We keep hearing from survey crews, event technicians and emergency teams who need mains power where a petrol generator isn't allowed: halls, tunnels, car parks. I want a portable hydrogen fuel cell power station in a wheeled hard case. It should give 1.2 kW continuous at 220 V, 50 Hz, from two ordinary flat three-pin 10 A sockets, plus USB. One fill has to last an hour and a half at that load. Our gas partner fills and exchanges cylinders at 350 bar, with M18 × 1.5 necks. The user must be able to change one in the field by hand, without tools. It has to start by itself, with nothing else to plug into.

Closed, it must stay within 900 × 600 × 360 mm, and within 32 kg with gas. One person wheels it upright, with the hand at least 1 m off the ground. It'll get thrown into vans, so anything that looks like a handle should take twice the full weight, and the gas cylinder must stay put in a 20 g knock. It runs outdoors under cover, from −10 to 40 °C at full power. Shut, it may stand in the rain. Leaking hydrogen mustn't collect inside, and any safety blow-off has to end outside the case, away from the person pulling it.

We'd build 1,200 a year. I'm aiming for about €5,000 each in parts and assembly, so be careful with tooling and with anything we need dozens of per unit. How it's made and who makes it is up to you.

---

## What the numbers ask for

I size the machine for 1.4 kW, to leave a margin over the 1.2 kW asked. Converter losses of about 170 W and 140 W for fans, valves and controls come on top, so the stack must give 1,710 W: 45 V at 38 A.

- **Gas:** 75 cells × 38 A × 0.0376 g/Ah = 107 g/h. A 9 L cylinder at 350 bar holds about 215 g, so it lasts 2 h, or about 1.9 h after purging.
- **Handles:** 2 × 32 kg × 9.81 = 630 N.
- **Wheeling:** tipped back, at most half the weight, 157 N, rests on the grip.
- **Cylinder in a knock:** 6 kg × 20 g = 1.2 kN.

## Lying down to run, standing up to travel

| Choice | Taken | Alternative, and why it loses |
|---|---|---|
| Running position | On its back, lid open, grilles under the lid | Standing shut: 4 m³/min would need rain louvres in the shell, and the roof would trap hydrogen |
| Cylinder | Lengthwise, beside the electrics | Across: with its valve it is 606 mm long, over the 600 limit before any wall |
| Pull handle | Telescopic, 365 mm travel | Fixed at 1 m: breaks the 900 mm limit |
| Stack cooling | Air through open cathodes | Liquid: pump, radiator and antifreeze, plus a separate air supply |
| Cell plates | Stamped 0.1 mm foil with a folded fin, 1.9 mm in all | Milled graphite about 2.5 mm thick: the stack grows by 76 × 0.6 = 46 mm, and there are 91,200 plates a year to mill |
| Chassis | Laser-cut, folded sheet | Casting: dies to pay off over 1,200 a year |

## Keeping 350 bar apart from the electrics

A folded partition splits the case lengthwise. On one side are the cylinder, regulator and supply valve; on the other are the stack and electronics. Foam closes the partition's ends and the tray's boss holes on the electrics' side. Each bay has a hydrogen sensor, the hatch over the cylinder is slotted at both ends, and a membrane vent lets seepage out of the shut case.

The cylinder valve has its own normally closed solenoid, so a leak alarm, the stop button or the shut lid stops the gas at the neck. Its thermal relief plugs into a floating dock as the cylinder goes in. From there an 8 × 1 steel pipe leads to a nozzle in the grip end, on the side away from the cylinder. The nozzle blows 45° upward, lying or standing, and away from the trolley.

## Seventy-five cells in 190 mm

Each cell has 124 × 54 mm active, 67 cm², and works at 0.57 A/cm² and 0.6 V. The pitch is 2.5 mm: foil 0.1, hydrogen ribs 0.4, membrane and papers 0.6, air fin 1.4.

Four M5 rods clamp with 8 kN, which is 2,000 N / 14.2 mm² = 141 MPa in each. The seals take about 2 kN of that, and the papers get 6,000 / 6,700 = 0.9 MPa. To keep the seals' share low, their lands are only 3 mm wide, in soft silicone. The price is sheet held to ±0.05 mm: a 1.0 mm gasket works in a 0.75 mm gap.

The outlet sits at the manifold's lowest point and the purge line runs below it, so every purge carries water out.

## One stream of air

Two 92 mm fans pull about 4.2 m³/min through the filter, past the heat sinks and through the cathodes. Two kilowatts of heat from stack and converters warm it by 2,000 / (0.07 × 1.2 × 1,005) = 24 K. The stack itself runs about 34 K over the air, by estimate. The grilles have about 9,300 mm² open at the intake and 8,400 at the exhaust, in slots 6 mm wide that keep fingers out.

## From 40–75 V to the sockets

The stack's voltage swings across the battery's 48 V, so the converter must both raise and lower it. A 48 V, 4.2 Ah battery (200 Wh) starts the machine and carries load steps. The inverter takes the same bus through two short copper bars.

## Lifting, wheeling, locking

Two 46 × 20 × 1.2 mm poles slide in outer tubes. With 157 N across the grip, each sees 78 N × 437 mm / 900 mm³ = 38 MPa at its pin holes. An 8 mm pin locks each pole at both ends of travel. A 5 mm thumb stroke on a 35° wedge draws the pins back 3.5 mm, which clears the tube's wall by 0.8.

A 630 N pull puts 315 N on each pole. Stowed, the lock pins carry it; pulled out, acetal collars meet the upper socket. The collar's pin bears on it with 315 / 9.5 mm² = 33 MPa.

Four latches draw the lid down until a tongue squeezes its sponge seal by a third.

## What each family is made of

| Pieces | Material | Process, and what it asks |
|---|---|---|
| Base, lid | PP | Injection moulded, 3.5 mm walls, drafted; slides form the base's ribs and lugs, the hinge knuckles need none |
| Latches, handles, grip, forks, hubs | PA6-GF30 | Moulded, cored to even walls |
| Collars, lock housings, button | Acetal | Moulded; they slide unlubricated |
| Poles, outer tubes | 6063-T6 | Sawn box section, drilled, anodised |
| Lock, pole and collar pins, eyelets, axles | Stainless 303 | Turned from bar |
| Tray, bulkheads, partition, cover | 5052-H32 | Laser and bend; no dies |
| Bipolar plates, port bridges | 316L, gold-plated | Progressive dies, paid for by the count |
| Gaskets, port seals | Silicone | Die-cut flat rings |
| End plates | 6061-T6 | Milled, pocketed for weight |
| Two heat sinks | 6063-T6 | Two lengths of one extrusion |
| Shroud, drip pan | PC-ABS V0 | Moulded, flame-retardant |

The case is the biggest tooling bill. Thermoformed shells would need the lugs, bosses and hinges added by hand.

## Bought in

Cylinder, valve, regulator, solenoid valves, membrane assemblies, fans, battery, contactor, fuses, sensors, 608 bearings and panel devices are bought. Their certificates and tooling can't be repaid at this volume.

## Building it

1. Pile the cells on sleeved rods, close them in a press, nut up and leak-test.
2. Fit wheels, trolley and handles to the base.
3. Build and wire the chassis on the bench.
4. Lower it into the base, fit relief nozzle and drain tubes from outside, then screw it down.
5. Drop in the cylinder, strap it, connect the regulator and leak-test.
6. Plug in the wired cover and fit the hatch, then the lid.

## Check against the brief

| Target | Verdict |
|---|---|
| 1.2 kW, 220 V, two sockets, USB | Sized for 1.4 kW; to be tested |
| 1.5 h per fill | Met by calculation: 1.9 h at 1.4 kW |
| 350 bar, M18 × 1.5 | Neck met. A full cylinder at 40 °C reaches 350 × 313 / 288 = 380 bar, so cylinder, valve and regulator must be ordered for that |
| Cylinder change without tools | Open until the gas partner agrees to keep this valve fitted on every exchange cylinder. All is undone by hand: quarter-turn catch, cam buckles, hand nut, hand-screwed plug; the relief unplugs itself. But after an emergency stop up to 38 MPa × 77 mm² = 2.9 kN stays on the nut, so the regulator needs a hand bleed into its relief hose |
| Starts by itself | Battery fitted; to be tested at −10 °C |
| 900 × 600 × 360 mm | Met: 816 × 522 × 323 |
| 32 kg | Met by estimate: case 5.5, trolley and wheels 1.9, chassis 7.5, gas store 6.4, stack 3.9, electrics 3.3 = 28.5 kg |
| Hand at 1 m | Met: grip bar at 1,146 mm standing, and still over 1 m when tipped back by 28° |
| Handles, twice the weight | The stresses worked out here reach about half of yield, in the acetal collars; the carry handles' pins and lugs have yet to be reckoned; to be tested |
| Cylinder, 20 g | Yoke, straps and buffer; to be tested |
| −10 to 40 °C at full power | **Missed when hot.** At 1.4 kW output is cut back over 31 °C. At 1.2 kW there is about a fifth less heat, so the limit is near 38 °C. For 40 °C the air may warm by only 17 K there, not 19, and it is 6% thinner than the 1.2 kg/m³ reckoned above, which asks for 4.2 × 19 / 17 × 1.06 = 5.0 m³/min. As the stack's 34 K is an estimate, stronger fans and a freer intake must move a tenth more before release, 5.5 m³/min, to be proved in a hot chamber. Through the present intake that could take up to 370 × (5.5 / 4.2)² / 1.06 = 600 Pa, and in that thinner air these fans reach at most 620 / 1.06 = 585 Pa, with no flow at all. So the losses in intake, heat sinks and cathodes have to be worked out first, then the fans and their 3 A supply. That costs fan power and noise. Full power at −10 °C is to be tested, with water freezing in purge line and drains |
| Rain when shut | To be tested |
| No trapped hydrogen | To be tested, once the valve's seepage is worked out against what the vents let through |
| Blow-off outside | Met: both reliefs end in the nozzle, whose mouth opens 6 mm outside the wall, away from the trolley |
| €5,000 | Not costed; foil plates, folded chassis and the shared extrusion serve it, but parts and assembly must be priced |

Of four weak spots all but the second need a change. About 30 mm² stays open between the bays, which is why both have sensors; more foam must close it. The machine can't run with its lid shut, but the brief has it run under cover. There is no handle at the wheel end, so a second lifter holds the case itself, and may drop it on someone. Before release a third carry handle must go between the wheels, for the same 630 N, sprung shut and clear of the ground. A copy of the others would clear it by 27 − 21 = 6 mm when folded, but left open it would reach 69 mm down, and could topple the case as it is stood up. The spring that shuts it, and that spring's seat, have yet to be worked out. And a careless 2 kN haul on the extended trolley would crush the collars' pin holes until the lock pins take over. A second pin in each collar must halve those 1,000 / 9.5 = 105 MPa to 53, under acetal's yield of about 65. The model doesn't yet have the changes due before release: it still lacks the stronger fans, the freer intake, the third carry handle, the added foam, the second collar pins, the hand bleed and the 380 bar ratings.

design.py (build123d, millimetres) builds the pieces and their assembly, and ends with product, the parts list, where each made piece names the folder of its shop programs. Its other words: bodies: what moves as one, the first standing still; joins: how the copies of a body hold; joints: a tree, each at 0 in the pose drawn; stops: copies that meet at the end of a range; followers: pushed along until they touch; springs: their two ends; order: each copy with the way it comes from, and how far; show: about six seconds of the product at work; slings: cloth or cord fast to two bodies; limbs: a latch, tab or flap that bends as part of its piece; yearly: how many are made in a year; spec: the ratings, loads, sizes and flows of such a product; drives: what moves each axis; tools: tool points with their payload; harnesses: wires and cables with their ends, holds and runs, cut to length; tolerances: datums, sizes and fits that matter, by piece. Part 1 of 6:

FILE: design.py
"""Portable hydrogen fuel cell power station, 1.4 kW, in a wheeled hard case."""

from math import atan2, cos, hypot, radians, sin, sqrt, tan

from build123d import *


# Sizes are in the case's own frame, as it lies in use: X from the hinges to the latches,
# Y from the wheels to the trolley grip, Z up from the seam. CASE stands it on its wheel end.
STAND = 409
CASE = Pos(0, 0, STAND) * Rot(90, 0, 0)
UP, DOWN, RIGHT, LEFT, FORE, AFT = (0, 0, 1), (0, 0, -1), (1, 0, 0), (-1, 0, 0), (0, 1, 0), (0, -1, 0)
SIDES = (-1, 1)

# ---- Standard parts, by thread size
CLEAR = {3: 3.4, 4: 4.5, 5: 5.5, 6: 6.4}
PITCH = {3: 0.5, 4: 0.7, 5: 0.8, 6: 1}
BUTTON_HEAD = {3: (5.7, 1.65, 2), 4: (7.6, 2.2, 2.5), 5: (9.5, 2.75, 3), 6: (10.5, 3.3, 4)}  # across, high, key
NUT = {4: (7, 3.2, 5), 5: (8, 4.7, 6.2), 6: (10, 5.2, 7), 12: (18, 6, 6)}  # flats, high, high with nylon ring
WASHER = {4: (4.3, 9, 0.8), 5: (5.3, 10, 1), 6: (6.4, 12, 1.6)}  # bore, across, thick
WAVE_WASHER, HEAVY_WASHER = (4.3, 9, 0.5), (5.3, 15, 2)  # as fitted; DIN 7349 M5
TOOTHED = (4.3, 8, 0.5)  # DIN 6797 M4; it bites through paint, and so earths grille and hatch
CONICAL = {3: (3.2, 7, 0.6), 4: (4.3, 9, 1), 5: (5.3, 11, 1.2), 6: (6.4, 14, 1.5)}  # spring washers DIN 6796, pressed flat
CLINCH = {3: (4.2, 6.3, 1.5), 4: (5.4, 7.9, 2), 5: (6.4, 8.7, 2)}  # shank, body, high
INSERT_L = 8

# ---- Shells
HALF_W, HALF_L = 240, 382
BASE_DEPTH, LID_DEPTH = 250, 59
CORNER_R, EDGE_R = 34, 26
DRAFT, LEAST_DRAFT = 1.5, 0.55
WALL = 3.5
ROOT_R, RIB_R, FINE_R = 1, 0.8, 0.5  # inside corners of the mouldings
RIM_W, RIM_H, RIM_WALL, RIM_CHAMFER, RIM_R = 8, 9, 3, 24.5, 6
NOTCH_L, NOTCH_W, NOTCH_H = 12, 2, 4
GROOVE_W, GROOVE_H = RIM_W - RIM_WALL, RIM_H - RIM_WALL
TONGUE_W, TONGUE_H, SEAL_H = 2.6, 3, 4.5  # the tongue squeezes the seal by a third
PAIR_PITCH, PAIR_GAP = 288, 56
PAIR_Y = (-PAIR_PITCH, 0, PAIR_PITCH)
RIB_Y = [y + s * PAIR_GAP / 2 for y in PAIR_Y for s in SIDES]
RIB_H, RIB_LOW, RIB_ROOT, RIB_TIP = 7, 3.5, 3.8, 2.5
SKID_H, SKID_LONG, SKID_SHORT, SKID_RAMP = 11, 188, 107, 12
CROSS_RIB_X = 158
GUARD_H, GUARD_FLAT, GUARD_RUN, GUARD_RAMP = 25, 11, 70, 16
HASP_X, HASP_R, HASP_HOLE, HASP_T, HASP_EYE = -46, 15, 7, 3, 16
CLIP_W, CLIP_T, CLIP_BACK, HASP_GAP = 21, 0.6, GUARD_H - HASP_EYE - 0.1, 0.8
BARB_X, BARB_Y, BARB_W, BARB_L, BARB_H = 7, -4, 2, 3, 0.5  # from the eye's middle
FOOT_X, FOOT_W, FOOT_REACH, FOOT_WALL = 178, 48, 44, 2.6
CHANNEL_HALF, CHANNEL_Z, CHANNEL_FLARE = 104, -225, 5  # recess for the trolley
VENT_AT, VENT_HOLE = (PAIR_PITCH / 2, -45), 12.3  # Y and Z on the latch side; gland hole M12
SEEP_VENT_AT, SEEP_VENT_D, SEEP_HOLE = (0, 326), 25, 25.5  # in the channel's floor, high in the standing case; gland hole M25
DRAIN_LIP, DRAIN_COLLAR, DRAIN_BEAK, DRAIN_BORE = 2.5, 6, 6, 5.3  # the collar grips the drain's tube outside the wall
BOSS_D, GUSSET_T = 12, 2
GATE_WELL, BASE_GATE = 5, 6.5  # where the sprues of lid and base are drilled off

# ---- Hinges, latches, carry handles
HINGE_X, HINGE_Y = -(HALF_W + RIM_W + 4.5), PAIR_PITCH / 2
KNUCKLE_R, KNUCKLE_L, KNUCKLE_PITCH, KNUCKLES = 4, 19.5, 20, 5
HINGE_PIN_D, BASE_BORE, LID_BORE, KNURL_L = 3, 2.8, 3.25, 8
LID_OPEN = 105
PIN_D, PIN_SEAT, PIN_RIDGES, HANDLE_BORE = 4, 3.9, 4.25, 4.2
LATCH_OUT, LATCH_Z, LATCH_W, LATCH_T, LATCH_TAIL, LATCH_OPEN = 7, 21, 50, 3, -48, 70
LEDGE_OUT, LATCH_KNEE, LATCH_SWING = 12.5, -15, 144
LATCH_RAMP, LATCH_DRAW = 8, 3  # the ramp draws the lid onto its seal
LATCH_PIN_L = 60
TOP_SEAT = Pos(0, HALF_L) * Rot(0, 0, 90)
HANDLE_SEATS = [TOP_SEAT, Pos(HALF_W + RIB_LOW, 0)]  # the second lies on the ribs of the latch side
LATCH_SEATS = [TOP_SEAT, *(Pos(HALF_W, y) for y in PAIR_Y[::-1])]
HANDLE_OUT, HANDLE_Z, HANDLE_REACH = 8.75, -100, 48
LUG_X, LUG_R, LUG_T = (61, 87), 11, 4.3
HANDLE_ARM, HANDLE_T, HANDLE_WALL, HANDLE_PIN_L = 21, 20, 3.5, 30
HANDLE_X = sum(LUG_X) / 2
SOFT_L, SOFT_T = 104, 2.5

# ---- Trolley, pulled out
POLE_X, POLE_Z = 55, -241
POLE_W, POLE_T, POLE_R, TUBE_WALL = 46, 20, 5, 1.2
POLE_TOP, POLE_L, TRAVEL = 688, 510, 365
TUBE_W, TUBE_T, TUBE_TOP = 52, 26, 308
SLIDE_PLAY, WIPER_T = 0.3, 3
SHOE_L, COLLAR_L, PLUG_L = 10, 15, 45
POLE_FOOT = POLE_TOP - POLE_L
TUBE_FOOT = POLE_FOOT - SHOE_L - TRAVEL
SOCKET_DEEP, SOCKET_GUIDE, SOCKET_WALL, SOCKET_EAR = 22, 10, 3, 4
SOCKET_SCREW_X, SOCKET_SCREW_IN, SOCKET_FLOAT = (-93, -14, 14, 93), 9, 3  # slots: the upper screws bear on their ends, the lower take up the base's shrinkage
TROLLEY_SCREWS = [(x, y) for y in (TUBE_FOOT + SOCKET_SCREW_IN, TUBE_TOP - SOCKET_SCREW_IN - SOCKET_FLOAT) for x in SOCKET_SCREW_X]
LOCK_D, LOCK_UP, LOCK_NOSE, LOCK_TAIL, LOCK_SEAT = 8, 20, 27.5, -7, -19  # from the pole's middle toward the other pole
LOCK_STROKE, BUTTON_STROKE = 3.5, 5
EYELET_D, EYELET_SEAT, EYELET_BORE, EYELET_FLANGE, EYELET_RIM = 10, 10.04, LOCK_D + 0.5, 13, 1
CROSS_PIN_X, PLUG_PIN_UP, GRIP_PIN_DOWN = -12, 35, 16
CROSS_PIN_D, CROSS_PIN_EDGE, COLLAR_PIN_L = PIN_D + 0.1, 0.2, 22.6  # solid, so that they bear on the whole of the poles' walls
POLE_PINS = (PLUG_PIN_UP, TUBE_TOP - COLLAR_L / 2 - POLE_FOOT, POLE_L - GRIP_PIN_DOWN)
ROD_BACK, ROD_FRONT, ROD_T, ROD_BARB = -2, 6, 2, 0.25  # push rod
LOCK_CHAMFER, LOCK_SLOT_W, LOCK_SLOT = 0.5, ROD_T + 0.5, (ROD_BACK + LOCK_STROKE + 0.5, ROD_FRONT + LOCK_STROKE + 1.5)
GRIP_H, GRIP_BAR, GRIP_LEG, GRIP_T, GRIP_R, GRIP_WALL = 62, 26, 34, 22, 7, 3
GRIP_CHAMFER, GRIP_PAD = (13, 16), (86, 16, 1.2)
SPIGOT_L, GRIP_WEB = 30, (25.5, 2, 10)  # the web: length, thickness and slant
GRIP_RIB_X, GRIP_RIB_H = (7, 17, 27, 37), 5.5
GRIP_SCREWS = [(POLE_X + 12, 10.5), (POLE_X + 12, GRIP_H - 22)]
BUTTON_W, BUTTON_T, BUTTON_BAR, BUTTON_WALL, BUTTON_GUARD = 40, 12, 9, 2, 3.5
BUTTON_Y = POLE_TOP + GRIP_H - GRIP_WALL - 0.14
BUTTON_ROOM = GRIP_BAR - 2 * GRIP_WALL - 0.2
LOCK_SPRING = {"wire": 0.6, "outer": 7.5, "active_coils": 5, "free_length": 19, "fitted_length": LOCK_TAIL - LOCK_SEAT}
BUTTON_SPRING = {"wire": 0.5, "outer": 5.5, "active_coils": 14, "free_length": 35, "fitted_length": BUTTON_ROOM + GRIP_WALL + 1}

# ---- Wheels, in pockets at the back corners
WHEEL_D, WHEEL_W, TYRE_T, WEB_T, SPOKES = 76, 24, 6, 3, 6
WHEEL_X, WHEEL_Y, WHEEL_Z = 182, WHEEL_D / 2 - STAND, WHEEL_D / 2 - BASE_DEPTH - RIB_H
POCKET_W, POCKET_Y, POCKET_Z = 72, -328, -173
BEARING_BORE, BEARING_D, BEARING_W = 8, 22, 7  # 608
SPACER_D, SPACER_L, CHEEK_T = 12, 4.5, 4
SEAT_D, SEAT_STOCK, SEAT_CHAMFER, HUB_BORE, HUB_HALF = BEARING_D - 0.08, 0.5, 0.5, 19, SPACER_L / 2 + BEARING_W + 1
CHEEK_IN = BEARING_W + 1.5 * SPACER_L + 0.25
AXLE_D, AXLE_HALF, AXLE_END, AXLE_HEAD, CLIP_GROOVE = BEARING_BORE - 0.02, CHEEK_IN + CHEEK_T + 0.1, 3, (12, 2), (6, 0.8)  # groove for DIN 6799 6
FORK_FRONT, FORK_BACK = POCKET_Y - WHEEL_Y - 4, -10
FORK_SCREWS = [(s * 25, y) for s in SIDES for y in (6, 30)]

# ---- Chassis
SHEET, PLATE, HEAVY = 1.5, 2, 3
FLANGE, FLANGE_HOLE = 20, 11
TRAY_Z, TRAY_HALF, TRAY_Y = -215, 227, (-320, 356)
FLOOR = TRAY_Z + PLATE
DECK_Z = -6
DECK_TOP = DECK_Z + PLATE
BAY_H = DECK_Z - FLOOR
BAY_Y = (TRAY_Y[0] + SHEET, TRAY_Y[1] - SHEET)
FRAME_HALF, RAIL_W, RAIL_H, RAIL_LEDGE = TRAY_HALF - 2 * PLATE, 8, 12, 6
RAIL_X = FRAME_HALF - RAIL_W / 2 - 2
PARTITION_X = 10
SPINE_X = PARTITION_X - FLANGE_HOLE
TRAY_SCREWS = [(s * x, y) for s in SIDES for x, y in ((197, -290), (190, 22), (185, 328))]
BULKHEAD_SCREW_X = (-195, 0, 195)
LOW_SCREWS, HIGH_SCREWS = ([(x, y) for x in BULKHEAD_SCREW_X] for y in (TRAY_Y[0] + FLANGE_HOLE, TRAY_Y[1] - FLANGE_HOLE))
BULKHEAD_SCREWS = LOW_SCREWS + HIGH_SCREWS
PARTITION_SCREWS = [(SPINE_X, y) for y in (-260, -80, 100, 280)]
RAIL_SCREW_Y = [sum(BAY_Y) / 2 + k * 100 for k in (-3, -1, 1, 3)]
RAIL_L, RAIL_END_Z, RAIL_END_DEEP = BAY_Y[1] - BAY_Y[0], -7.5, 12
RAIL_HOLES = [(0, y - sum(BAY_Y) / 2, 0) for y in RAIL_SCREW_Y]
RAIL_SCREWS = [(s * RAIL_X, y) for s in SIDES for y in RAIL_SCREW_Y]
GROMMET_HOLE, TIGHT_GROMMET, WIDE_GROMMET = 12, 6, 8
SHELF_Z, SHELF_X, SHELF_Y = -104, 206, (-210, -16)
SHELF_SCREW_Y = (-170, -50)
SHELF_FEET = [(SHELF_X + 10, y) for y in SHELF_SCREW_Y]
SHELF_SIDE_Z, TIE_TAB = SHELF_Z + 10, 22
BAY_X = 108
SIDE_X, SIDE_T, SIDE_H, SIDE_SEAL = RAIL_X + RAIL_W / 2, 0.75, BAY_H - PLATE - 0.5, (14, 4.5)  # the seal is squeezed by 28%
END_SEAL_W, END_SEAL_T, END_SEAL_OVER = 26, 6, 1  # foam parts the electrics' bay from the gas bay, and from the room round the chassis
CORNER_SEAL_W, SIDE_GAP, BOSS_SEAL_D, BOSS_SEAL_T = 22, 3, 28, 9
SIDE_L = RAIL_L - 2 * SIDE_GAP
TRAY_WINDOW, TRAY_WINDOW_Y = (120, 75), (-250, -35)
BAFFLE_Y, MAINS_X, MAINS_Z = SHELF_Y[0] + FLANGE, 193, -90  # the mains wires pass a grommet in the baffle
TIE_TABS = [(127, SHELF_Y[1] + TIE_TAB / 2), (MAINS_X - 3, SHELF_Y[0] - TIE_TAB / 2)]
BAFFLE_SCREWS = [(BAY_X + s * 60, BAFFLE_Y - FLANGE_HOLE) for s in SIDES]
PAN, PAN_DEEP, PAN_WALL, PAN_R, PAN_FALL = (160, 104), 19, 2, 6, 2  # its floor falls by so many degrees to the drain
PAN_AT, PAN_DRAIN, PAN_SPOUT, SPOUT_D = (BAY_X, BAFFLE_Y - SHEET - PAN[1] / 2, -44), (68, -30), 28, 16
PAN_SCREW_X, PAN_SCREW_DOWN = 50, 6
PAN_SCREWS = [(BAY_X + s * PAN_SCREW_X, PAN_AT[2] - PAN_SCREW_DOWN) for s in SIDES]  # X and Z

# ---- Hydrogen store and gas line
TANK_D, TANK_L, TANK_WALL, NECK_D, NECK_L = 182, 528, 7, 32, 25
TANK_X, TANK_Z = -108, -110
BUFFER_D, BUFFER_L = 40, 30  # squeezed by the thickness of its beam
BEAM_W, BEAM_H, BEAM_L, BEAM_SCREW = BUFFER_D + 9, 16, 190, 80
TANK_Y = BAY_Y[0] + BUFFER_L
NECK_Y = TANK_Y + TANK_L
CRADLE_Y, CRADLE_W, PAD_T, PAD_L = (-150, 80), 45, 3, 50
CRADLE_HALF = TANK_D / 2 + PAD_T
EAR_TOP, EAR_BAR, STRAP_W, STRAP_T = -5, 12, 25, 1.2
CRADLE_SCREW_X, BAND_Y, HANDLE_RISE = 16, (-100, 30), 9
CRADLE_SCREWS = [(TANK_X + s * CRADLE_SCREW_X, y) for y in CRADLE_Y for s in SIDES]
YOKE_Y, FOOT_HOLE = NECK_Y - NECK_L + PAD_T, 16
YOKE_HALF, YOKE_L, YOKE_OVER, YOKE_PAD = 44, 80, 20, (70, 56)
YOKE_HOLES = [(s * (YOKE_HALF - HEAVY + FOOT_HOLE), y) for s in SIDES for y in (18, YOKE_L - 9)]
YOKE_SCREWS = [(TANK_X + x, YOKE_Y + y) for x, y in YOKE_HOLES]
VALVE_BODY, VALVE_MID = 36, 32
SPINDLE_D, SPINDLE_PITCH, SPINDLE_SEAT, BONNET_H, VALVE_OPEN = 8, 1, 10, 12, 540
SHUTOFF_SEAT, SHUTOFF_D, SHUTOFF_L, SHUTOFF_PLUG = (0, 10, 5), 24, 28, (0, 36, 20)  # the cylinder valve's own solenoid, ahead of its hand wheel
FILL_L, GAUGE_AT, GAUGE_D = 48, 38, 28
UNION_D, UNION_PITCH, UNION_THREAD, NIPPLE_D, NIPPLE_COLLAR, NIPPLE_L = 16, 1.5, 8, 10, 3, 7  # the regulator swivels until its hand nut is tight
RELIEF_DROP, RELIEF_ARM, RELIEF_AT, RELIEF_HOSE, FERRULE_D, HOSE_END_L = 36, 25, 48, 8, 12, 22  # the elbow under the regulator, and its hose
# The valve's thermal relief plugs itself into a dock as the cylinder goes in. From there a steel pipe leads both reliefs to a nozzle
# in the grip end, far from the cylinder. It blows 45 degrees upward, whether the case lies or stands, and away from the trolley.
PLUG_D, PLUG_ROOT, PLUG_TIP, PLUG_RING, PLUG_RING_AT = 11.9, 22, 42, (9, 2), 38  # under the valve's axis
DOCK_AT, DOCK_D, DOCK_H, DOCK_PORT, DOCK_PORT_TAP = (TANK_X, NECK_Y + VALVE_MID), 24, 79, 51, 8
DOCK_BORE, DOCK_DEEP, DOCK_CORE, FUNNEL_D, FUNNEL_DEEP = 12, 21, 8, 22, 8
DOCK_PILOT, DOCK_FLOAT, DOCK_TAP = (8, PLATE + 0.5), (1, 3), 12  # it floats in a slot of the tray, and so follows the valve
PIPE_D, PIPE_WALL, PIPE_BEND, PIPE_SOCKET, PIPE_PLAY = 8, 1, 20, 5, 0.1
NOZZLE_X, PIPE_Y, PIPE_Z, PIPE_WINDOW = 150, 363, -180, (36, 24)
PIPE_START, PIPE_END = DOCK_AT[1] + DOCK_D / 2 - PIPE_SOCKET, NOZZLE_X - 6
OUTLET_D, OUTLET_H, OUTLET_TAP, OUTLET_NECK, OUTLET_UNDERCUT = 20, 15, 8.5, (12, 1.5, 10), (9.8, 2.5)  # the neck: thread, pitch, length
NOZZLE_BORE, NOZZLE_THREAD, NOZZLE_UNDERCUT, NOZZLE_BODY, NOZZLE_CONE = 6, 5, (8.4, 1.5), 9, 7
NOZZLE_KNEE, JET = NOZZLE_BODY + NOZZLE_CONE - OUTLET_D / 2, (0, -1, 1)
NOZZLE_MOUTH = (0, (NOZZLE_CONE - OUTLET_D) / 2, NOZZLE_BODY + NOZZLE_CONE / 2)
NOZZLE_HOLE, NOZZLE_GROMMET = 25, 19
REGULATOR_D, REGULATOR_L, OUTLET_AT, COUPLING_H, COUPLING_ARM = 38, 62, 42, 50, 18
TAPPING_AT, TAPPING_OUT, TRANSDUCER_L = 11, 17, 24  # for the pressure sensor, M10 x 1
SOLENOID_PORT, SOLENOID_REACH, SOLENOID_SCREW, COIL = 15, 33, 7, (28, 22, 54)
PLUNGER_D, PLUNGER_L, PLUNGER_SEAT, PLUNGER_LIFT, ORIFICE = 8, 22, 20, 1, 2.5
SOLENOIDS = [(-62, 320), (187, 180)]  # supply; purge, under the stack
SOLENOID_SCREWS = [(x, y + s * SOLENOID_SCREW) for x, y in SOLENOIDS for s in SIDES]
GROMMETS = [(SOLENOIDS[0][1], FLOOR + SOLENOID_PORT), (SOLENOIDS[0][1], -90)]  # Y and Z: hose, wires
SENSOR_AT, SENSOR_SCREW, SENSOR = (290, -45), 22, (32, 24, 14)  # Y and Z on the partition
SENSOR_SCREWS = [(SENSOR_AT[0] + s * SENSOR_SCREW, SENSOR_AT[1]) for s in SIDES]
FITTING_RING, REGULATOR_RING, NECK_RING = (10, 1.5), (6, 1.5), (18, 2.5)  # O-rings at the threads: bore, cord
GLAND_DEEP, GLAND_WIDE, FITTING_FLATS = 0.78, 1.3, 16  # the first two in cords
HOSE_D, G18_D, G18_PITCH, G18_CORE = 6, 9.73, 0.907, 8.8  # G1/8
HOSE_BORE, PUSH_IN, ELBOW_OUT, ELBOW_ARM = 4, 14, 20, 20
DRAINS = [(SOLENOIDS[1][1], FLOOR + SOLENOID_PORT), (PAN_AT[1] + PAN_DRAIN[1], PAN_AT[2] - PAN_SPOUT - ELBOW_OUT)]  # Y and Z on the latch side: purge, drip pan
DRAIN_MOUTHS, DRAIN_TUBES = (SOLENOIDS[1][0] + SOLENOID_REACH, PAN_AT[0] + PAN_DRAIN[0] + ELBOW_ARM), (33, 60)  # each tube runs from its push-in fitting to the open air

# ---- Stack: X along a cell, Y with the air's way reversed, Z through the cells
CELLS = 75
CELL_L, CELL_W, CELL_R, ACTIVE_L, ACTIVE_W = 176, 64, 3, 124, 54
FOIL_T, FLOW_H, FIN_H = 0.1, 0.4, 1.4
ANODE_PAPER, FILM_T, CATHODE_PAPER = 0.35, 0.05, 0.2  # as pressed, at 1 MPa
FREE_PAPER = 0.42
MEA_T = ANODE_PAPER + FILM_T + CATHODE_PAPER
CELL_PITCH = FOIL_T + FLOW_H + MEA_T + FIN_H
FLOW_RIBS, FLOW_PITCH, FLOW_LAND, FLOW_L = 13, 4, 1.4, ACTIVE_L - 10
FLOW_Y = [(k - FLOW_RIBS // 2) * FLOW_PITCH for k in range(FLOW_RIBS)]
FIN_T, FIN_PITCH, FIN_WALLS = 0.08, 2, 62
THROAT_L, THROAT_W, THROAT_T, THROAT_RIB = 6.5, ACTIVE_W - 1, 0.2, (4, 0.6)
GASKET_T, PORT_SEAL_T, SEAL_TOLERANCE = 1, 1.8, 0.05  # precision-calendered sheet, 30 Shore A: squeezed by 21 to 29% and 20 to 24%
SEAL_LAND, SEAL_EAR = 3, 11  # narrow, so that the seals take 2 kN of the rods' 8 and leave the papers the rest
ANODE_GAP = FLOW_H + ANODE_PAPER
MANIFOLD_X, MANIFOLD = 71.5, (5, ACTIVE_W)
SEAL_WINDOW = MANIFOLD[0] + 2
PORT_AT = (-MANIFOLD_X, (MANIFOLD[1] - MANIFOLD[0]) / 2)  # at the manifold's lowest point, so that the water drains
TIE_X, TIE_Y, TIE_SLEEVE, TIE_HOLE, TIE_L, TIE_OUT = 81, 10, 7, 7.2, 300, 11
COLLECTOR_T, INSULATOR_T, END_T, END_L, END_W = 1.5, 2, 20, 176, 65
END_R, END_POCKET, END_POCKETS = 4, (54, 16, 5.5, 15), [(a * 30, b * 11) for a in SIDES for b in SIDES]  # length, width, corner, depth
PORT_D, PORT_RING, PORT_DEEP, MOUNT_DEEP, SHROUD_DEEP = 5, (6, 2.5), 9, 11, 8
TAB_W, TAB_HOLE_Y = 20, 48
PACK_HALF = ((CELLS + 1) * CELL_PITCH - FILM_T - CATHODE_PAPER) / 2  # a fin and two port seals bear on one collector, a carbon paper and a gasket on the other
STACK_HALF = PACK_HALF + COLLECTOR_T + INSULATOR_T + END_T
SLEEVE_BORE, SLEEVE_L, SLEEVE_NOSE = 5.2, 272, (5.8, 2)  # they reach through the loose pile, which is 49 longer, into the inlet's end plate
TIE_SPACER_D, TIE_SPACER_L = 12, 40  # over the sleeves' ends; they leave 4.7 of take-up
STACK_X, STACK_Y, STACK_Z = 118, 180, -112
STACK = Plane((STACK_X, STACK_Y, STACK_Z), x_dir=RIGHT, z_dir=FORE).location
STACK_ENDS = [STACK * Rot(0, turn, 0) * Pos(0, 0, PACK_HALF) for turn in (180, 0)]  # outlet, inlet
MOUNT_X, MOUNT_Y, DISC_PACK, BRACKET_WINDOW = 48, 26, 3, 56
BRACKET_HOLE, STACK_FLOAT = 20, 3  # slots in the brackets' feet and the shroud take up the stack's length
BRACKET_Y = (STACK_Y - STACK_HALF - HEAVY, STACK_Y + STACK_HALF)
BRACKET_SCREWS = [(STACK_X + s * MOUNT_X, y + BRACKET_HOLE) for y in BRACKET_Y for s in SIDES]
SHROUD_W, SHROUD_L, SHROUD_H, SHROUD_WALL, SHROUD_SCREW = 130, 204, 28, 2, (45, 7)
SHROUD_HOLES = [(a * SHROUD_SCREW[0], b * (STACK_HALF - SHROUD_SCREW[1])) for a in SIDES for b in SIDES]
BLEED, BLEEDS = (10, 20), [(55, s * 46) for s in SIDES]  # under a tenth of the air cools battery and controller, and sweeps hydrogen from under the cover
FAN, FAN_T, FAN_HOLES, FAN_BORE, FAN_HUB = 92, 38, 82.5, 88, 42  # together 4.2 m3/min at 370 Pa: at full load the stack runs 34 K over the air
FAN_Y = [s * (FAN + 1) / 2 for s in SIDES]
FAN_SCREWS = [(a * FAN_HOLES / 2, y + b * FAN_HOLES / 2) for y in FAN_Y for a in SIDES for b in SIDES]
PROBE_AT, PROBE_HEAD = (-54, 0), 5
SNIFFER_AT, SNIFFER, SNIFFER_SCREW, SNIFFER_NOSE = (-54, 30), (22, 14, 12), 17, 8  # all air from the electrics' bay passes this hydrogen sensor
SNIFFER_SCREWS = [(SNIFFER_AT[0], SNIFFER_AT[1] + s * SNIFFER_SCREW) for s in SIDES]
SHROUD_INSERTS = [*FAN_SCREWS, PROBE_AT, *SNIFFER_SCREWS]
SHROUD_Z = STACK_Z + END_W / 2
FAN_Z = SHROUD_Z + SHROUD_H
FOAM_T = 10

# ---- Power electronics
SINK_W, SINK_H, SINK_BASE, SINK_PITCH, SINK_FOOT = 160, 36, 4.5, 10, 12
BOARD_T, BOARD_R, BOARD_LIFT = 1.6, 3, 8
SINK_TOP = FLOOR + SINK_H
BOARD_TOP = SINK_TOP + BOARD_LIFT + BOARD_T
INVERTER_Y, INVERTER_L = -190, 176
CONVERTER_Y, CONVERTER_L = -48, 100
POWER_STAGES = [(INVERTER_Y, INVERTER_L), (CONVERTER_Y, CONVERTER_L)]
SINK_SCREW_X, SINK_SCREW_IN, BOARD_SCREW_X, BOARD_SCREW_IN, BOARD_HOLE = (SINK_W + SINK_FOOT) / 2, 15, 70, 6, 3.2
SINK_SCREWS = [(BAY_X + a * SINK_SCREW_X, y + b * (length / 2 - SINK_SCREW_IN)) for y, length in POWER_STAGES for a in SIDES for b in SIDES]
BOARD_SCREWS = [(BAY_X + a * BOARD_SCREW_X, y + b * (length / 2 - BOARD_SCREW_IN)) for y, length in POWER_STAGES for a in SIDES for b in SIDES]
# places on the boards, from their middles; a transistor's is its screw, with the turn of its leads from +Y
CONVERTER_SWITCHES = [(s * 50, y, s * 90) for s in SIDES for y in (-7, 15)]
PUSH_PULL, BRIDGE = ([(x, y, 180) for x in (-50, -30, -10, 10)] for y in (79, -40))
LEAD_Y, LEAD_PITCH, LEAD_HOLE, KEY_HOLE, TRANSISTOR_T, THERMAL_PAD_T = 19, 5.45, 1.7, 7, 5, 0.3  # TO-247
CERAMIC_PAD_T = 2  # with plastic screws it keeps the bridge 4 from the sink
BUS_X = {"minus": 36, "plus": 57}
CONVERTER_POSTS = {"stack minus": (-57, 41), "fuse": (-36, 41), "stack plus": (-6, 41),
                   **{f"{name} {pole}": (x, y) for name, y in (("battery", 41), ("link", -41)) for pole, x in BUS_X.items()}}
INVERTER_POSTS = {pole: (x, 79) for pole, x in BUS_X.items()}
POST_W, POST_H, POST_PITCH, POST_HOLE, POST_STUD = 10, 5, 4.44, 1.85, 10
BAR_W, BAR_T, BAR_SPAN = 14, 2, CONVERTER_Y + CONVERTER_POSTS["link plus"][1] - INVERTER_Y - INVERTER_POSTS["plus"][1]
LUG_PALM, LUG_BARREL, LUG_L, RING_T = 1.5, {10: 7, 16: 8.5}, 24, 0.8  # tube lugs, by mm2; ring terminals of the earth wires
ETD_W, ETD_H, ETD_LEG, ETD_WINDOW, ETD_WINDOW_H = 59.8, 31, 21.65, 44.7, 22.5  # ETD core 59
BOBBIN_BORE, BOBBIN_FLANGE, BOBBIN_HALF, COIL_HALF = 22.4, 43.2, 22.2, 20.6
BOBBIN_PITCH, BOBBIN_ROWS, BOBBIN_HOLE, BOBBIN_STAND = 5.08, 50.8, 1.7, BOBBIN_FLANGE / 2 + 2
BOBBIN_PINS = [[(k * BOBBIN_PITCH, s * BOBBIN_ROWS / 2) for k in pins]  # primary: start, tap, end; secondary: start, end
               for s, pins in ((1, (-5.5, -4.5, -3.5)), (1, (-1.5, -0.5, 0.5, 1.5)), (1, (3.5, 4.5, 5.5)), (-1, (-2.5,)), (-1, (2.5,)))]
COIL_D = (25, 32, 33, 41)  # former, primary, barrier, secondary
RAIL_IN, LEAD_OUT, FOIL_OUT = 19.2, 2.2, 6.8  # the windings' ends run over the bobbin's pin rails; bare pins stay 6 from the core
RING_BORE, RING_D, RING_H, RING_BUILD, RING_BOW = 24, 47, 18, 3.5, 0.6
TRANSFORMER_AT, OUTPUT_CHOKE_AT, CONVERTER_CHOKE_AT = (-20, 20), (50, -31), (0, 4)
TRANSFORMER_LEADS = [[(TRANSFORMER_AT[0] + x, TRANSFORMER_AT[1] + y) for x, y in row] for row in BOBBIN_PINS]
RING_R = (RING_BORE + RING_D) / 4
OUTPUT_LEADS = [[(OUTPUT_CHOKE_AT[0] + u * RING_R, OUTPUT_CHOKE_AT[1] + v * RING_R)] for u, v in ((-0.8, -0.6), (0.6, -0.8))]  # each choke's start and end
CONVERTER_LEADS = [[(CONVERTER_CHOKE_AT[0] + s * RING_R, CONVERTER_CHOKE_AT[1] + y) for y in (-3, 3)] for s in SIDES]
OUTPUT_WIRE, CONVERTER_WIRE, OUTPUT_LEAD_HOLE, CONVERTER_LEAD_HOLE = 1.25, 2.24, 1.6, 2.6
BATTERY, BATTERY_AT, CLAMP_W, CLAMP_PAD = (150, 78, 48), (BAY_X, -146), 40, 3
CLAMP_SCREW_X = BATTERY[0] / 2 + FLANGE_HOLE
CONTROLLER, CONTROLLER_AT, CONTROLLER_HOLES = (100, 80), (68, -59), (45, 35)
LINK = ["+48V", "GND", "RUN", "CANH", "CANL"]
CONTROLLER_PLUGS = {  # J1 onward: the nets of its pins, its place, its turn
    "link": (LINK, (30, 34), 0),
    "thermistor": (["NTC", "GND"], (13, 34), 0),
    "gas": (["RUN", "SUPPLY", "+5V", "GND", "H2", "+5V", "GND", "PRESSURE", "RUN", "CYLINDER"], (-9.5, 34), 0),
    "coils": (["RUN", "CONTACTOR", "RUN", "PURGE"], (-32, 34), 0, "PH"),
    **{f"fan{k}": (["GND", "FANS", f"TACH{k}", f"PWM{k}"], (-44, y), 90) for k, y in ((1, 20), (2, 3))},
    "panel": (["START_FEED", "START", "+12V", "RUN", "USB", "GND", "+5V", "GND", "TX", "RX", "LID", "GND", "+12V", "ALARM"], (0, -34), 0),
    "exhaust": (["+5V", "GND", "H2_OUT"], (-44, -14), 90),
    "battery": (LINK[3:], (30, -34), 0, "PH"),
}
CONVERTER_PLUGS = {"controller": (LINK, (14, 44), 0), "inverter": (LINK[1:], (18, -44), 0)}
INVERTER_PLUG = (LINK[1:], (22, 80), 90)
OUTLET_TERMINAL = (["N", "L", "PE"], (49.5, -81))
CONTACTOR_AT, CONTACTOR, CONTACTOR_SCREW, CONTACTOR_STUD = (62, 175), (40, 36, 34), 26, 11  # on the tray, along Y
FUSE_AT, FUSE_SCREW, FUSE_STUDS, FUSE_SEAT, FUSE_T = (165, -30), 32, 30, 12, 0.8  # the battery's; strip fuse 30
CLAMP_SCREWS = [(BATTERY_AT[0] + s * CLAMP_SCREW_X, BATTERY_AT[1]) for s in SIDES]
CONTACTOR_SCREWS = [(CONTACTOR_AT[0], CONTACTOR_AT[1] + s * CONTACTOR_SCREW) for s in SIDES]
HOLDER_SCREWS = [(FUSE_AT[0] + s * FUSE_SCREW, FUSE_AT[1]) for s in SIDES]
BOND_STUD, COVER_STUD = (212, -240), (150, 48)
MOUNT_W, MOUNT_H = 19, 5
TIE_MOUNTS = {  # on each wall: the way out of it, and each mount's place and the way of its bundle
    "Partition-1": (RIGHT, {name: ((PARTITION_X, y, z), along) for name, y, z, along in (
        ("gas_bay", 275, -80, AFT), ("far_fan", 190, -45, AFT), ("near_fan", 85, -30, AFT), ("controller", 20, -45, AFT),
        ("contactor", 110, -180, AFT), ("riser", 5, -130, UP))}),
    "Tray-1": (UP, {"floor": ((100, 122, FLOOR), LEFT), "purge": ((160, 108, FLOOR), (-1, 1, 0))}),
    "Bulkhead-1": (FORE, {"inverter": ((145, BAY_Y[0], -120), UP)}),
    "Head bulkhead-1": (AFT, {"pressure": ((-70, BAY_Y[1], -90), RIGHT), "supply": ((-205, BAY_Y[1], -135), DOWN)}),
    "Shelf-1": (UP, {"baffle": ((MAINS_X, -177, SHELF_Z), FORE), **{name: ((*at, SHELF_Z), FORE) for name, at in zip(("battery", "intake"), TIE_TABS)}}),
}

# ---- Cover plate and what it carries
DECK_GAP = 1.5
HATCH_X, HATCH_Y, HATCH_GAP = (-211, -6), (-294, 330), 1
HATCH_MID = (sum(HATCH_X) / 2, sum(HATCH_Y) / 2)
HATCH_SIZE = (HATCH_X[1] - HATCH_X[0], HATCH_Y[1] - HATCH_Y[0])
LEAF, LEAF_T, LEAF_R, LEAF_HOLE = 40, 3, 4.5, (12.5, 10)
HATCH_AXIS_X, HATCH_HINGE_Y, HATCH_OPEN = HATCH_X[0] - 3, [HATCH_MID[1] + s * 200 for s in SIDES], 100  # it opens toward the lid, clear of the cylinder
LEAF_SCREWS = {side: [(HATCH_AXIS_X - side * LEAF_HOLE[0], y + s * LEAF_HOLE[1]) for y in HATCH_HINGE_Y for s in SIDES] for side in SIDES}
CATCH_AT, CATCH_D, TONGUE_DROP, TONGUE_REACH = (-35, HATCH_MID[1]), 16, 14.5, 32
TONGUE_CRANK = TONGUE_DROP - PLATE - SHEET - 0.5
CATCH_SQUARE = (5.5, PLATE - 0.2)  # it drives the tongue: flats, length
SLOT_W, SLOT_PITCH = 6, 8  # grilles: three quarters open, and too narrow for a finger
INTAKE_AT, FILTER, FILTER_SCREW = (BAY_X, -245), (154, 96), (89, 30)
DISPLAY_AT, DISPLAY_CUT, DISPLAY_SCREW = (BAY_X, -138), (108, 70), (62, 30)
SOCKETS, SOCKET_CUT, SOCKET_SCREW = [(166, -62), (166, -6)], 40, 27
START_AT, STOP_AT, USB_AT, SOUNDER_AT, ISOLATOR_AT, CHARGE_AT = DEVICES = [(48, -62), (74, -6), (100, -62), (112, 22), (42, 34), (80, 54)]
BREAKER_AT = (MAINS_X, -138)
DEVICE_D, BREAKER_D = 22, 12  # 22 mm devices; M12 bush
DEVICE_DEEP, SOCKET_BACK, BREAKER_DEEP, DISPLAY_DEEP, BLADE_L = 28, 22, PLATE + 32, 16, 8
DEVICE_BLADES, SOCKET_BLADES, BREAKER_BLADES = [(-8.5, 0), (8.5, 0)], [(12, -8), (-12, -8), (0, 12)], [(0, -9), (0, 9)]  # a socket's: live, neutral, earth
DEVICE_BLADE, MAINS_BLADE = 4.8, 6.3  # for push-on terminals
EARTH_AT = (185, 48)
REED_AT, REED_UP, REED_L, MAGNET = (112, -24), 30, 50, (4.5, 15, 4)  # they stop the stack when the lid is shut
STAY_LID, STAY_TOP, STAY_W, STAY_T = HIGH_SCREWS[1], 43, 20, 1
LID_BOSSES, LID_SCREW, LID_PILOT = [STAY_LID, REED_AT], 4.2, 3.2
VENT_SEAT, *DRAIN_SEATS = WALL_SEATS = [Pos(HALF_W + z * tan(radians(DRAFT)), y, z) * Rot(0, 90 + DRAFT, 0) for y, z in (VENT_AT, *DRAINS)]
NOZZLE_SEAT = Pos(NOZZLE_X, HALF_L + PIPE_Z * tan(radians(DRAFT)), PIPE_Z) * Rot(-90 - DRAFT, 0, 0)


# ---------------------------------------------------------------- Sketches and features used by many pieces


def lean(depth, angle=DRAFT):
    """How far a drafted wall falls back over that depth."""
    return abs(depth) * tan(radians(angle))


def level(z, way=1):
    """A sketch plane at that height, facing up or down."""
    return Plane((0, 0, z), x_dir=RIGHT, z_dir=(0, 0, way))


def facing(at, way):
    """A place whose Z axis points that way."""
    return Plane(at, z_dir=way).location


def outline(points, plane=Plane.XY):
    """A face through corners (u, v) or (u, v, radius)."""
    with BuildSketch() as sketch:
        Polygon(*[p[:2] for p in points], align=None)
        for u, v, radius in (p for p in points if len(p) > 2):
            fillet(sketch.vertices().sort_by_distance((u, v, 0))[0], radius)
    return plane * sketch.face()


def mirrored(half):
    """The corners of one half, followed by those of the other."""
    return [*half, *((-p[0], *p[1:]) for p in half[::-1])]


def both_faces(half):
    return [*half, *((p[0], -p[1], *p[2:]) for p in half[::-1])]


def folded(line, t, plane=Plane.XZ, radius=None):
    """The section of sheet t thick that is bent along a middle line; the inside radius is t unless given."""
    ways = [Vector(b[0] - a[0], b[1] - a[1]).normalized() for a, b in zip(line, line[1:])]
    faces = {1: [], -1: []}
    for point, a, b in zip(line, [ways[0], *ways], [*ways, ways[-1]]):
        mitre, turn = Vector(-a.Y - b.Y, a.X + b.X) * (t / 2 / (1 + a.dot(b))), a.cross(b).Z
        for side, corners in faces.items():
            corner = (point[0] + side * mitre.X, point[1] + side * mitre.Y)
            corners.append((*corner, (radius or t) + t * (turn * side < 0)) if abs(turn) > 1e-6 else corner)
    return outline(faces[-1] + faces[1][::-1], plane)


def slab(width, length, radius, z0, z1, taper=0, at=(0, 0)):
    """A round-cornered block from z0 to z1 that narrows by the taper on its way."""
    with BuildPart() as part:
        with BuildSketch(level(z0, 1 if z1 > z0 else -1).shift_origin((*at, z0))):
            RectangleRounded(width, length, radius) if radius else Rectangle(width, length)
        extrude(amount=abs(z1 - z0), taper=taper)
    return part.part


def pegs(points, way, d, length, taper=0):
    """Round bars that start at the points and run that way."""
    planes = [Plane(Vector(*p), z_dir=way) for p in points]
    if taper:
        return [Solid.make_cone(d / 2, d / 2 - lean(length, taper), length, plane) for plane in planes]
    return [Solid.make_cylinder(d / 2, length, plane) for plane in planes]


def cut(shapes):
    add(shapes, mode=Mode.SUBTRACT)


def edges_at(z):
    """The edges of the piece in hand that lie at that height."""
    return edges().filter_by_position(Axis.Z, z - 0.01, z + 0.01).filter_by(Plane.XY)


def hollow(width, length, radius, z0, z1, taper=DRAFT, at=(0, 0), floor=FINE_R):
    """What a mould's core takes out: a block whose far end has round edges."""
    with BuildPart() as part:
        add(slab(width, length, radius, z0, z1, taper, at))
        fillet(edges_at(z1), floor)
    return part.part


def boss(d, high, gussets=0):
    """A screw boss on Z = 0, with a round root, or with four gussets that reach so far from it."""
    r = d / 2
    with BuildPart() as part:
        add(turned([(0, -1), (r + 1.5 * ROOT_R, -1), (r + 1.5 * ROOT_R, 0), (r, 0, ROOT_R), (r - lean(high, LEAST_DRAFT), high), (0, high)]))
        if gussets:
            profile = outline(mirrored([(r + gussets, -1), (r + gussets - 0.2, 1), (r - 1, 0.8 * high)]), Plane.XZ)
            with Locations(Rot(0, 0, 0), Rot(0, 0, 90)):
                add(rib(profile, high, GUSSET_T, GUSSET_T - 2 * lean(high, LEAST_DRAFT)))
    return part.part


def drill(points, way, d, depth, taper=0):
    cut(pegs(points, way, d, depth, taper))


def blind_threads(points, way, d, depth, core=None):
    """Tapped holes, whose core holes go on a little."""
    drill(points, way, d, depth)
    drill(points, way, core or d - PITCH[d], depth + 3)


def at_z(points, z):
    return [(x, y, z) for x, y in points]


def around(centre, dx, dy):
    """Points dx and dy to each side of a centre: four, or two if one of the sizes is 0."""
    return sorted({(centre[0] + a * dx, centre[1] + b * dy) for a in SIDES for b in SIDES})


def turned(profile):
    """A piece of revolution about Z, from corners (r, z)."""
    with BuildPart() as part:
        revolve(outline(profile, Plane.XZ), Axis.Z)
    return part.part


def sleeve(bore, across, length):
    return turned([(bore / 2, 0), (across / 2, 0), (across / 2, length), (bore / 2, length)])


def hexagon(flats, z0, z1):
    with BuildPart() as part:
        with BuildSketch(level(z0)):
            RegularPolygon(flats / 2, 6, major_radius=False)
        extrude(amount=z1 - z0)
    return part.part


# ---------------------------------------------------------------- Case


def tub(inset, depth):
    """The drafted, round-edged body of a shell, from the seam to that Z."""
    floor = depth - inset if depth > 0 else depth + inset
    with BuildPart() as part:
        add(rim(-inset, 0, floor))
        fillet(part.edges().group_by(Axis.Z)[-1 if depth > 0 else 0], EDGE_R - inset)
    return part.part


def rim(out, z0, z1, taper=DRAFT):
    """A block whose outline runs that far outside the wall at the seam."""
    return slab(2 * (HALF_W + out), 2 * (HALF_L + out), CORNER_R + out, z0, z1, taper)


def flange(out, z0, z1):
    """The like, with mitred corners."""
    x, y, mitre, radius = HALF_W + out, HALF_L + out, RIM_CHAMFER - (RIM_W - out) * (2 - sqrt(2)), RIM_R - RIM_W + out
    with BuildPart() as part:
        extrude(outline(mirrored(both_faces([(x - mitre, -y, radius), (x, mitre - y, radius)])), level(z0, 1 if z1 > z0 else -1)), amount=abs(z1 - z0), taper=DRAFT)
    return part.part


def pry_notches(grow=0):
    """One in each mitre of the base's flange, to free a lid that sticks to its seal."""
    corner = Pos(HALF_W + RIM_W, HALF_L + RIM_W - RIM_CHAMFER) * Rot(0, 0, 45)
    notch = corner * slab(2 * NOTCH_W + grow, NOTCH_L + grow, 1, 0, -NOTCH_H, 5, (0, NOTCH_L / 2))
    return [Rot(0, 0, turn) * one for turn in (0, 180) for one in (notch, notch.mirror(Plane.YZ))]


def rib(profile, depth, root=RIB_ROOT, tip=RIB_TIP):
    """A rib with that profile in XZ; it thins from the seam to the given Z."""
    with BuildPart() as part:
        extrude(profile, amount=root, both=True)
        extrude(outline(mirrored([(root / 2, 0), (tip / 2, depth)]), Plane.YZ), amount=HALF_L, both=True, mode=Mode.INTERSECT)
    return part.part


def side_rib(profile, wall=0, root=RIB_ROOT):
    """A rib that slides form: it thins outward from the wall at X = 0, or from both walls if their place is given."""
    plan = [(wall + GUARD_H + 1, root / 2 - lean(GUARD_H + EDGE_R / 2, 0.6)), (wall - EDGE_R / 2, root / 2)]
    with BuildPart() as part:
        extrude(profile, amount=root, both=True)
        extrude(outline(both_faces(mirrored(plan) if wall else plan)), amount=STAND, both=True, mode=Mode.INTERSECT)
    return part.part


def knuckle_places(side):
    return [Pos(HINGE_X, s * HINGE_Y + (k - KNUCKLES // 2) * KNUCKLE_PITCH) for s in SIDES for k in range(side > 0, KNUCKLES, 2)]


def knuckles(side, bore):
    """Hinge knuckles of one shell. Windows from above and below, in turn, form the bore without a side core."""
    length, root = KNUCKLE_L, -HINGE_X - HALF_W - RIM_W + 1
    with BuildPart() as part:
        add(pegs([(0, -length / 2, 0)], FORE, 2 * KNUCKLE_R, length))
        extrude(outline([(-KNUCKLE_R, 0), (root, 0), (root, side * (KNUCKLE_R + 0.5)), (0.5 - KNUCKLE_R, side * KNUCKLE_R, 2)], Plane.XZ), amount=length / 2, both=True)
        for k in (-1, 0, 1):
            way = side if k == 0 else -side
            window = outline(mirrored([(bore / 2, 0), (bore / 2 + lean(RIM_H, 3), way * RIM_H)]), Plane.XZ.offset(k * length / 3))
            extrude(window, amount=length / 6, both=True, mode=Mode.SUBTRACT)
        drill([(0, -length / 2, 0)], FORE, bore, length)
    return [at * part.part for at in knuckle_places(side)]


def feet(side):
    """Two feet on the wheel end of one shell, cored from the sole."""
    high, deep = STAND - HALF_L, FOOT_REACH - RIM_H - 3
    inset = FOOT_WALL + lean(high + 2 * WALL, 2)
    with BuildPart() as part:
        add(slab(FOOT_W, deep, 8, -2 * WALL, high, 2))
        cut(slab(FOOT_W - 2 * inset, deep - 2 * inset, 8 - inset, high, -2 * WALL, 0.6))
    return [Pos(s * FOOT_X, -HALF_L, side * (FOOT_REACH - deep / 2)) * Rot(90, 0, 0) * part.part for s in SIDES]


def recesses(grow):
    """The trolley's channel, with a flared mouth, and the wheels' pockets in the back of the base."""
    deep, knee = BASE_DEPTH + RIB_H + 3, CHANNEL_FLARE + grow / 2 - BASE_DEPTH
    wall = CHANNEL_HALF + grow + lean(CHANNEL_Z + grow - knee, 5)
    with BuildPart() as part:
        half = [(wall + knee + deep, -deep), (wall, knee, 6 - grow), (CHANNEL_HALF + grow, CHANNEL_Z + grow, 2 + grow)]
        extrude(outline(mirrored(half), Plane.XZ), amount=STAND, both=True)
        add([hollow(POCKET_W + 2 * grow, 2 * (STAND + POCKET_Y + grow), 6 + grow, -deep, POCKET_Z + grow, DRAFT, (s * WHEEL_X, -STAND), ROOT_R + grow) for s in SIDES])
    return part.part


def base_rib(skid):
    """A rib round the base: a skid on the hinge side, a latch guard on the other."""
    deep, guard_end = BASE_DEPTH + RIB_H, GUARD_RUN + GUARD_RAMP
    low = lambda z: HALF_W + RIB_LOW - lean(z)
    corners = [(-HALF_W - RIM_W + 1, -1), (-HALF_W - RIM_W + 1, 1 - RIM_H), (-HALF_W - SKID_H, -RIM_H - 3), (-HALF_W - SKID_H + lean(skid, 0.5), -skid, 3),
               (-low(skid + SKID_RAMP), -skid - SKID_RAMP), (-low(deep), -deep, EDGE_R + RIB_H), (low(deep), -deep, EDGE_R + RIB_H),
               (low(guard_end), -guard_end), (HALF_W + GUARD_H - lean(GUARD_RUN), -GUARD_RUN, 6), (HALF_W + GUARD_H, -1)]
    with BuildPart() as part:
        add(side_rib(outline(corners, Plane.XZ), HALF_W))
        extrude(outline(mirrored([(RIB_TIP / 2 + lean(deep), 0), (RIB_TIP / 2, -deep - 1)]), Plane.YZ), amount=STAND, both=True, mode=Mode.INTERSECT)
    return part.part


def base_guards():
    """The ribs beside the top latch; X points out of the wall."""
    end = GUARD_RUN + GUARD_RAMP
    guard = side_rib(outline([(-WALL, -1), (-WALL, -end), (GUARD_H - lean(GUARD_RUN), -GUARD_RUN, 6), (GUARD_H, -1)], Plane.XZ))
    return [Pos(0, s * PAIR_GAP / 2) * guard for s in SIDES]

def handle_lugs(raised):
    """Four ribs that run from the flange and swell to the eyes of a carry handle."""
    sunk, top, tail = -WALL - 1 - raised, HANDLE_OUT + LUG_R, HANDLE_Z - 3 * LUG_R
    lug = side_rib(outline([(sunk, -1), (sunk, tail), (top, HANDLE_Z - LUG_R - 3, 8), (top + 0.5, HANDLE_Z + LUG_R - 2, 9), (RIM_W - 2.5 - raised, HANDLE_Z + LUG_R + 4), (RIM_W - 1 - raised, -1)], Plane.XZ), root=LUG_T)
    # where the handle is raised off the wall, its heels meet two low ribs
    heel = side_rib(outline([(sunk, -1), (sunk, tail), (-lean(HANDLE_Z - HANDLE_T), HANDLE_Z - HANDLE_T), (0, -1)], Plane.XZ))
    return [Pos(0, s * y) * lug for s in SIDES for y in LUG_X] + [Pos(0, s * HANDLE_X) * heel for s in SIDES if raised]


def hasp(side):
    """The padlock eye beside the top latch, with two barbs for its guard."""
    with BuildPart() as part:
        root, top = HALF_L + RIM_W - 1, HALF_L + GUARD_H - 1
        extrude(outline([(HASP_X + HASP_R - 2, root), (HASP_X + HASP_R - 2, top, 2), (HASP_X - HASP_R + 2, top, 7), (HASP_X - HASP_R - 3, root)], level(side * HASP_GAP)), amount=side * HASP_T)
        drill([(HASP_X, HALF_L + HASP_EYE, -RIM_H)], UP, HASP_HOLE, 2 * RIM_H)
        barb = [(HALF_L + HASP_EYE + BARB_Y + y, side * (HASP_GAP - z)) for y, z in ((0, 0), (0, BARB_H), (1, BARB_H), (BARB_L, 0))]
        for s in SIDES:
            extrude(outline(barb, Plane.YZ.offset(HASP_X + s * BARB_X)), amount=BARB_W / 2, both=True)
    return part.part


def body_roots():
    """Where flange, ribs, lugs and feet meet the body that was added last."""
    return edges(Select.NEW).filter_by(lambda edge: abs(edge.center().Z) > 1.1)


def base_moulding():
    floor, fork_screws = WALL - BASE_DEPTH, [(s * WHEEL_X + x, WHEEL_Y + y) for s in SIDES for x, y in FORK_SCREWS]
    with BuildPart() as room:
        add(tub(WALL, -BASE_DEPTH))
        cut(recesses(WALL))
        fillet(edges(Select.NEW), 1.5 * ROOT_R)
    with BuildPart() as tongue:
        add(rim((GROOVE_W + TONGUE_W) / 2, 0, TONGUE_H, 3))
        cut(rim((GROOVE_W - TONGUE_W) / 2 + lean(TONGUE_H, 3), TONGUE_H, 0, 3))
    with BuildPart() as ledge:
        lip = LEDGE_OUT - RIM_WALL
        extrude(outline([(RIM_W - 1, 0), (LEDGE_OUT + 0.2, 0), (LEDGE_OUT, 1 - RIM_H, 0.5), (LEDGE_OUT - 1.5, -RIM_H, 1), (lip + 0.2, -RIM_H), (lip, -RIM_WALL, FINE_R), (RIM_W - 1, -RIM_WALL)], Plane.XZ), amount=LATCH_W / 2 - 2, both=True)
    with BuildPart() as base:
        # flange with the seal's tongue and a skirt, which is open at the feet
        add(flange(RIM_W, 0, -RIM_H))
        add(tongue.part)
        fillet([edge for edge in edges_at(0) if tongue.part.distance_to(edge) < 0.01], FINE_R)
        cut(flange(GROOVE_W, -RIM_H, -RIM_WALL))
        fillet(edges_at(-RIM_WALL), ROOT_R)
        cut(pry_notches())
        cut([Pos(s * FOOT_X, -HALF_L - RIM_W, -RIM_WALL - RIM_H) * Rot(-90, 0, 0) * slab(FOOT_W + 6, 2 * RIM_H, 0, 0, RIM_W, DRAFT) for s in SIDES])
        # ribs, guards, lugs and feet, blended into the body
        long, short = base_rib(SKID_LONG), base_rib(SKID_SHORT)
        add([Pos(0, y) * (short if abs(y) > PAIR_PITCH else long) for y in RIB_Y])
        add([TOP_SEAT * guard for guard in base_guards()] + [seat * lug for seat, raised in zip(HANDLE_SEATS, (0, RIB_LOW)) for lug in handle_lugs(raised)] + feet(-1))
        add(tub(0, -BASE_DEPTH))
        fillet(body_roots(), RIB_R)
        add([*(seat * ledge.part for seat in LATCH_SEATS), *knuckles(-1, BASE_BORE), hasp(-1)])
        cut(recesses(0))
        fillet(edges(Select.NEW).filter_by(lambda edge: abs(edge.center().X) > WHEEL_X - POCKET_W / 2 - 1), WALL + ROOT_R)
        cut(room.part)
        # a low dome behind the gate
        add(Pos(0, 0, CHANNEL_Z + WALL) * turned([(0, -1), (BASE_GATE, -1), (BASE_GATE, 0), (BASE_GATE / 4, 0.2 * BASE_GATE), (0, 0.2 * BASE_GATE)]))
        # blind bosses for the inserts of chassis, trolley and wheels
        with Locations(at_z(TRAY_SCREWS, floor)):
            add(boss(BOSS_D, TRAY_Z - floor, BOSS_D))
        drill(at_z(TRAY_SCREWS, TRAY_Z), DOWN, 6, INSERT_L)
        drill(at_z(TRAY_SCREWS, TRAY_Z - INSERT_L), DOWN, 6, TRAY_Z - INSERT_L - floor, LEAST_DRAFT)
        for points, z in ((TROLLEY_SCREWS, CHANNEL_Z), (fork_screws, POCKET_Z)):
            with Locations(at_z(points, z + WALL)):
                add(boss(BOSS_D, INSERT_L - 0.5))
            drill(at_z(points, z), UP, 6, INSERT_L + 0.6)
    return base.part


def gate_well(d):
    return turned([(0, 0), (d / 2, 0), (0, 0.3 * d)])
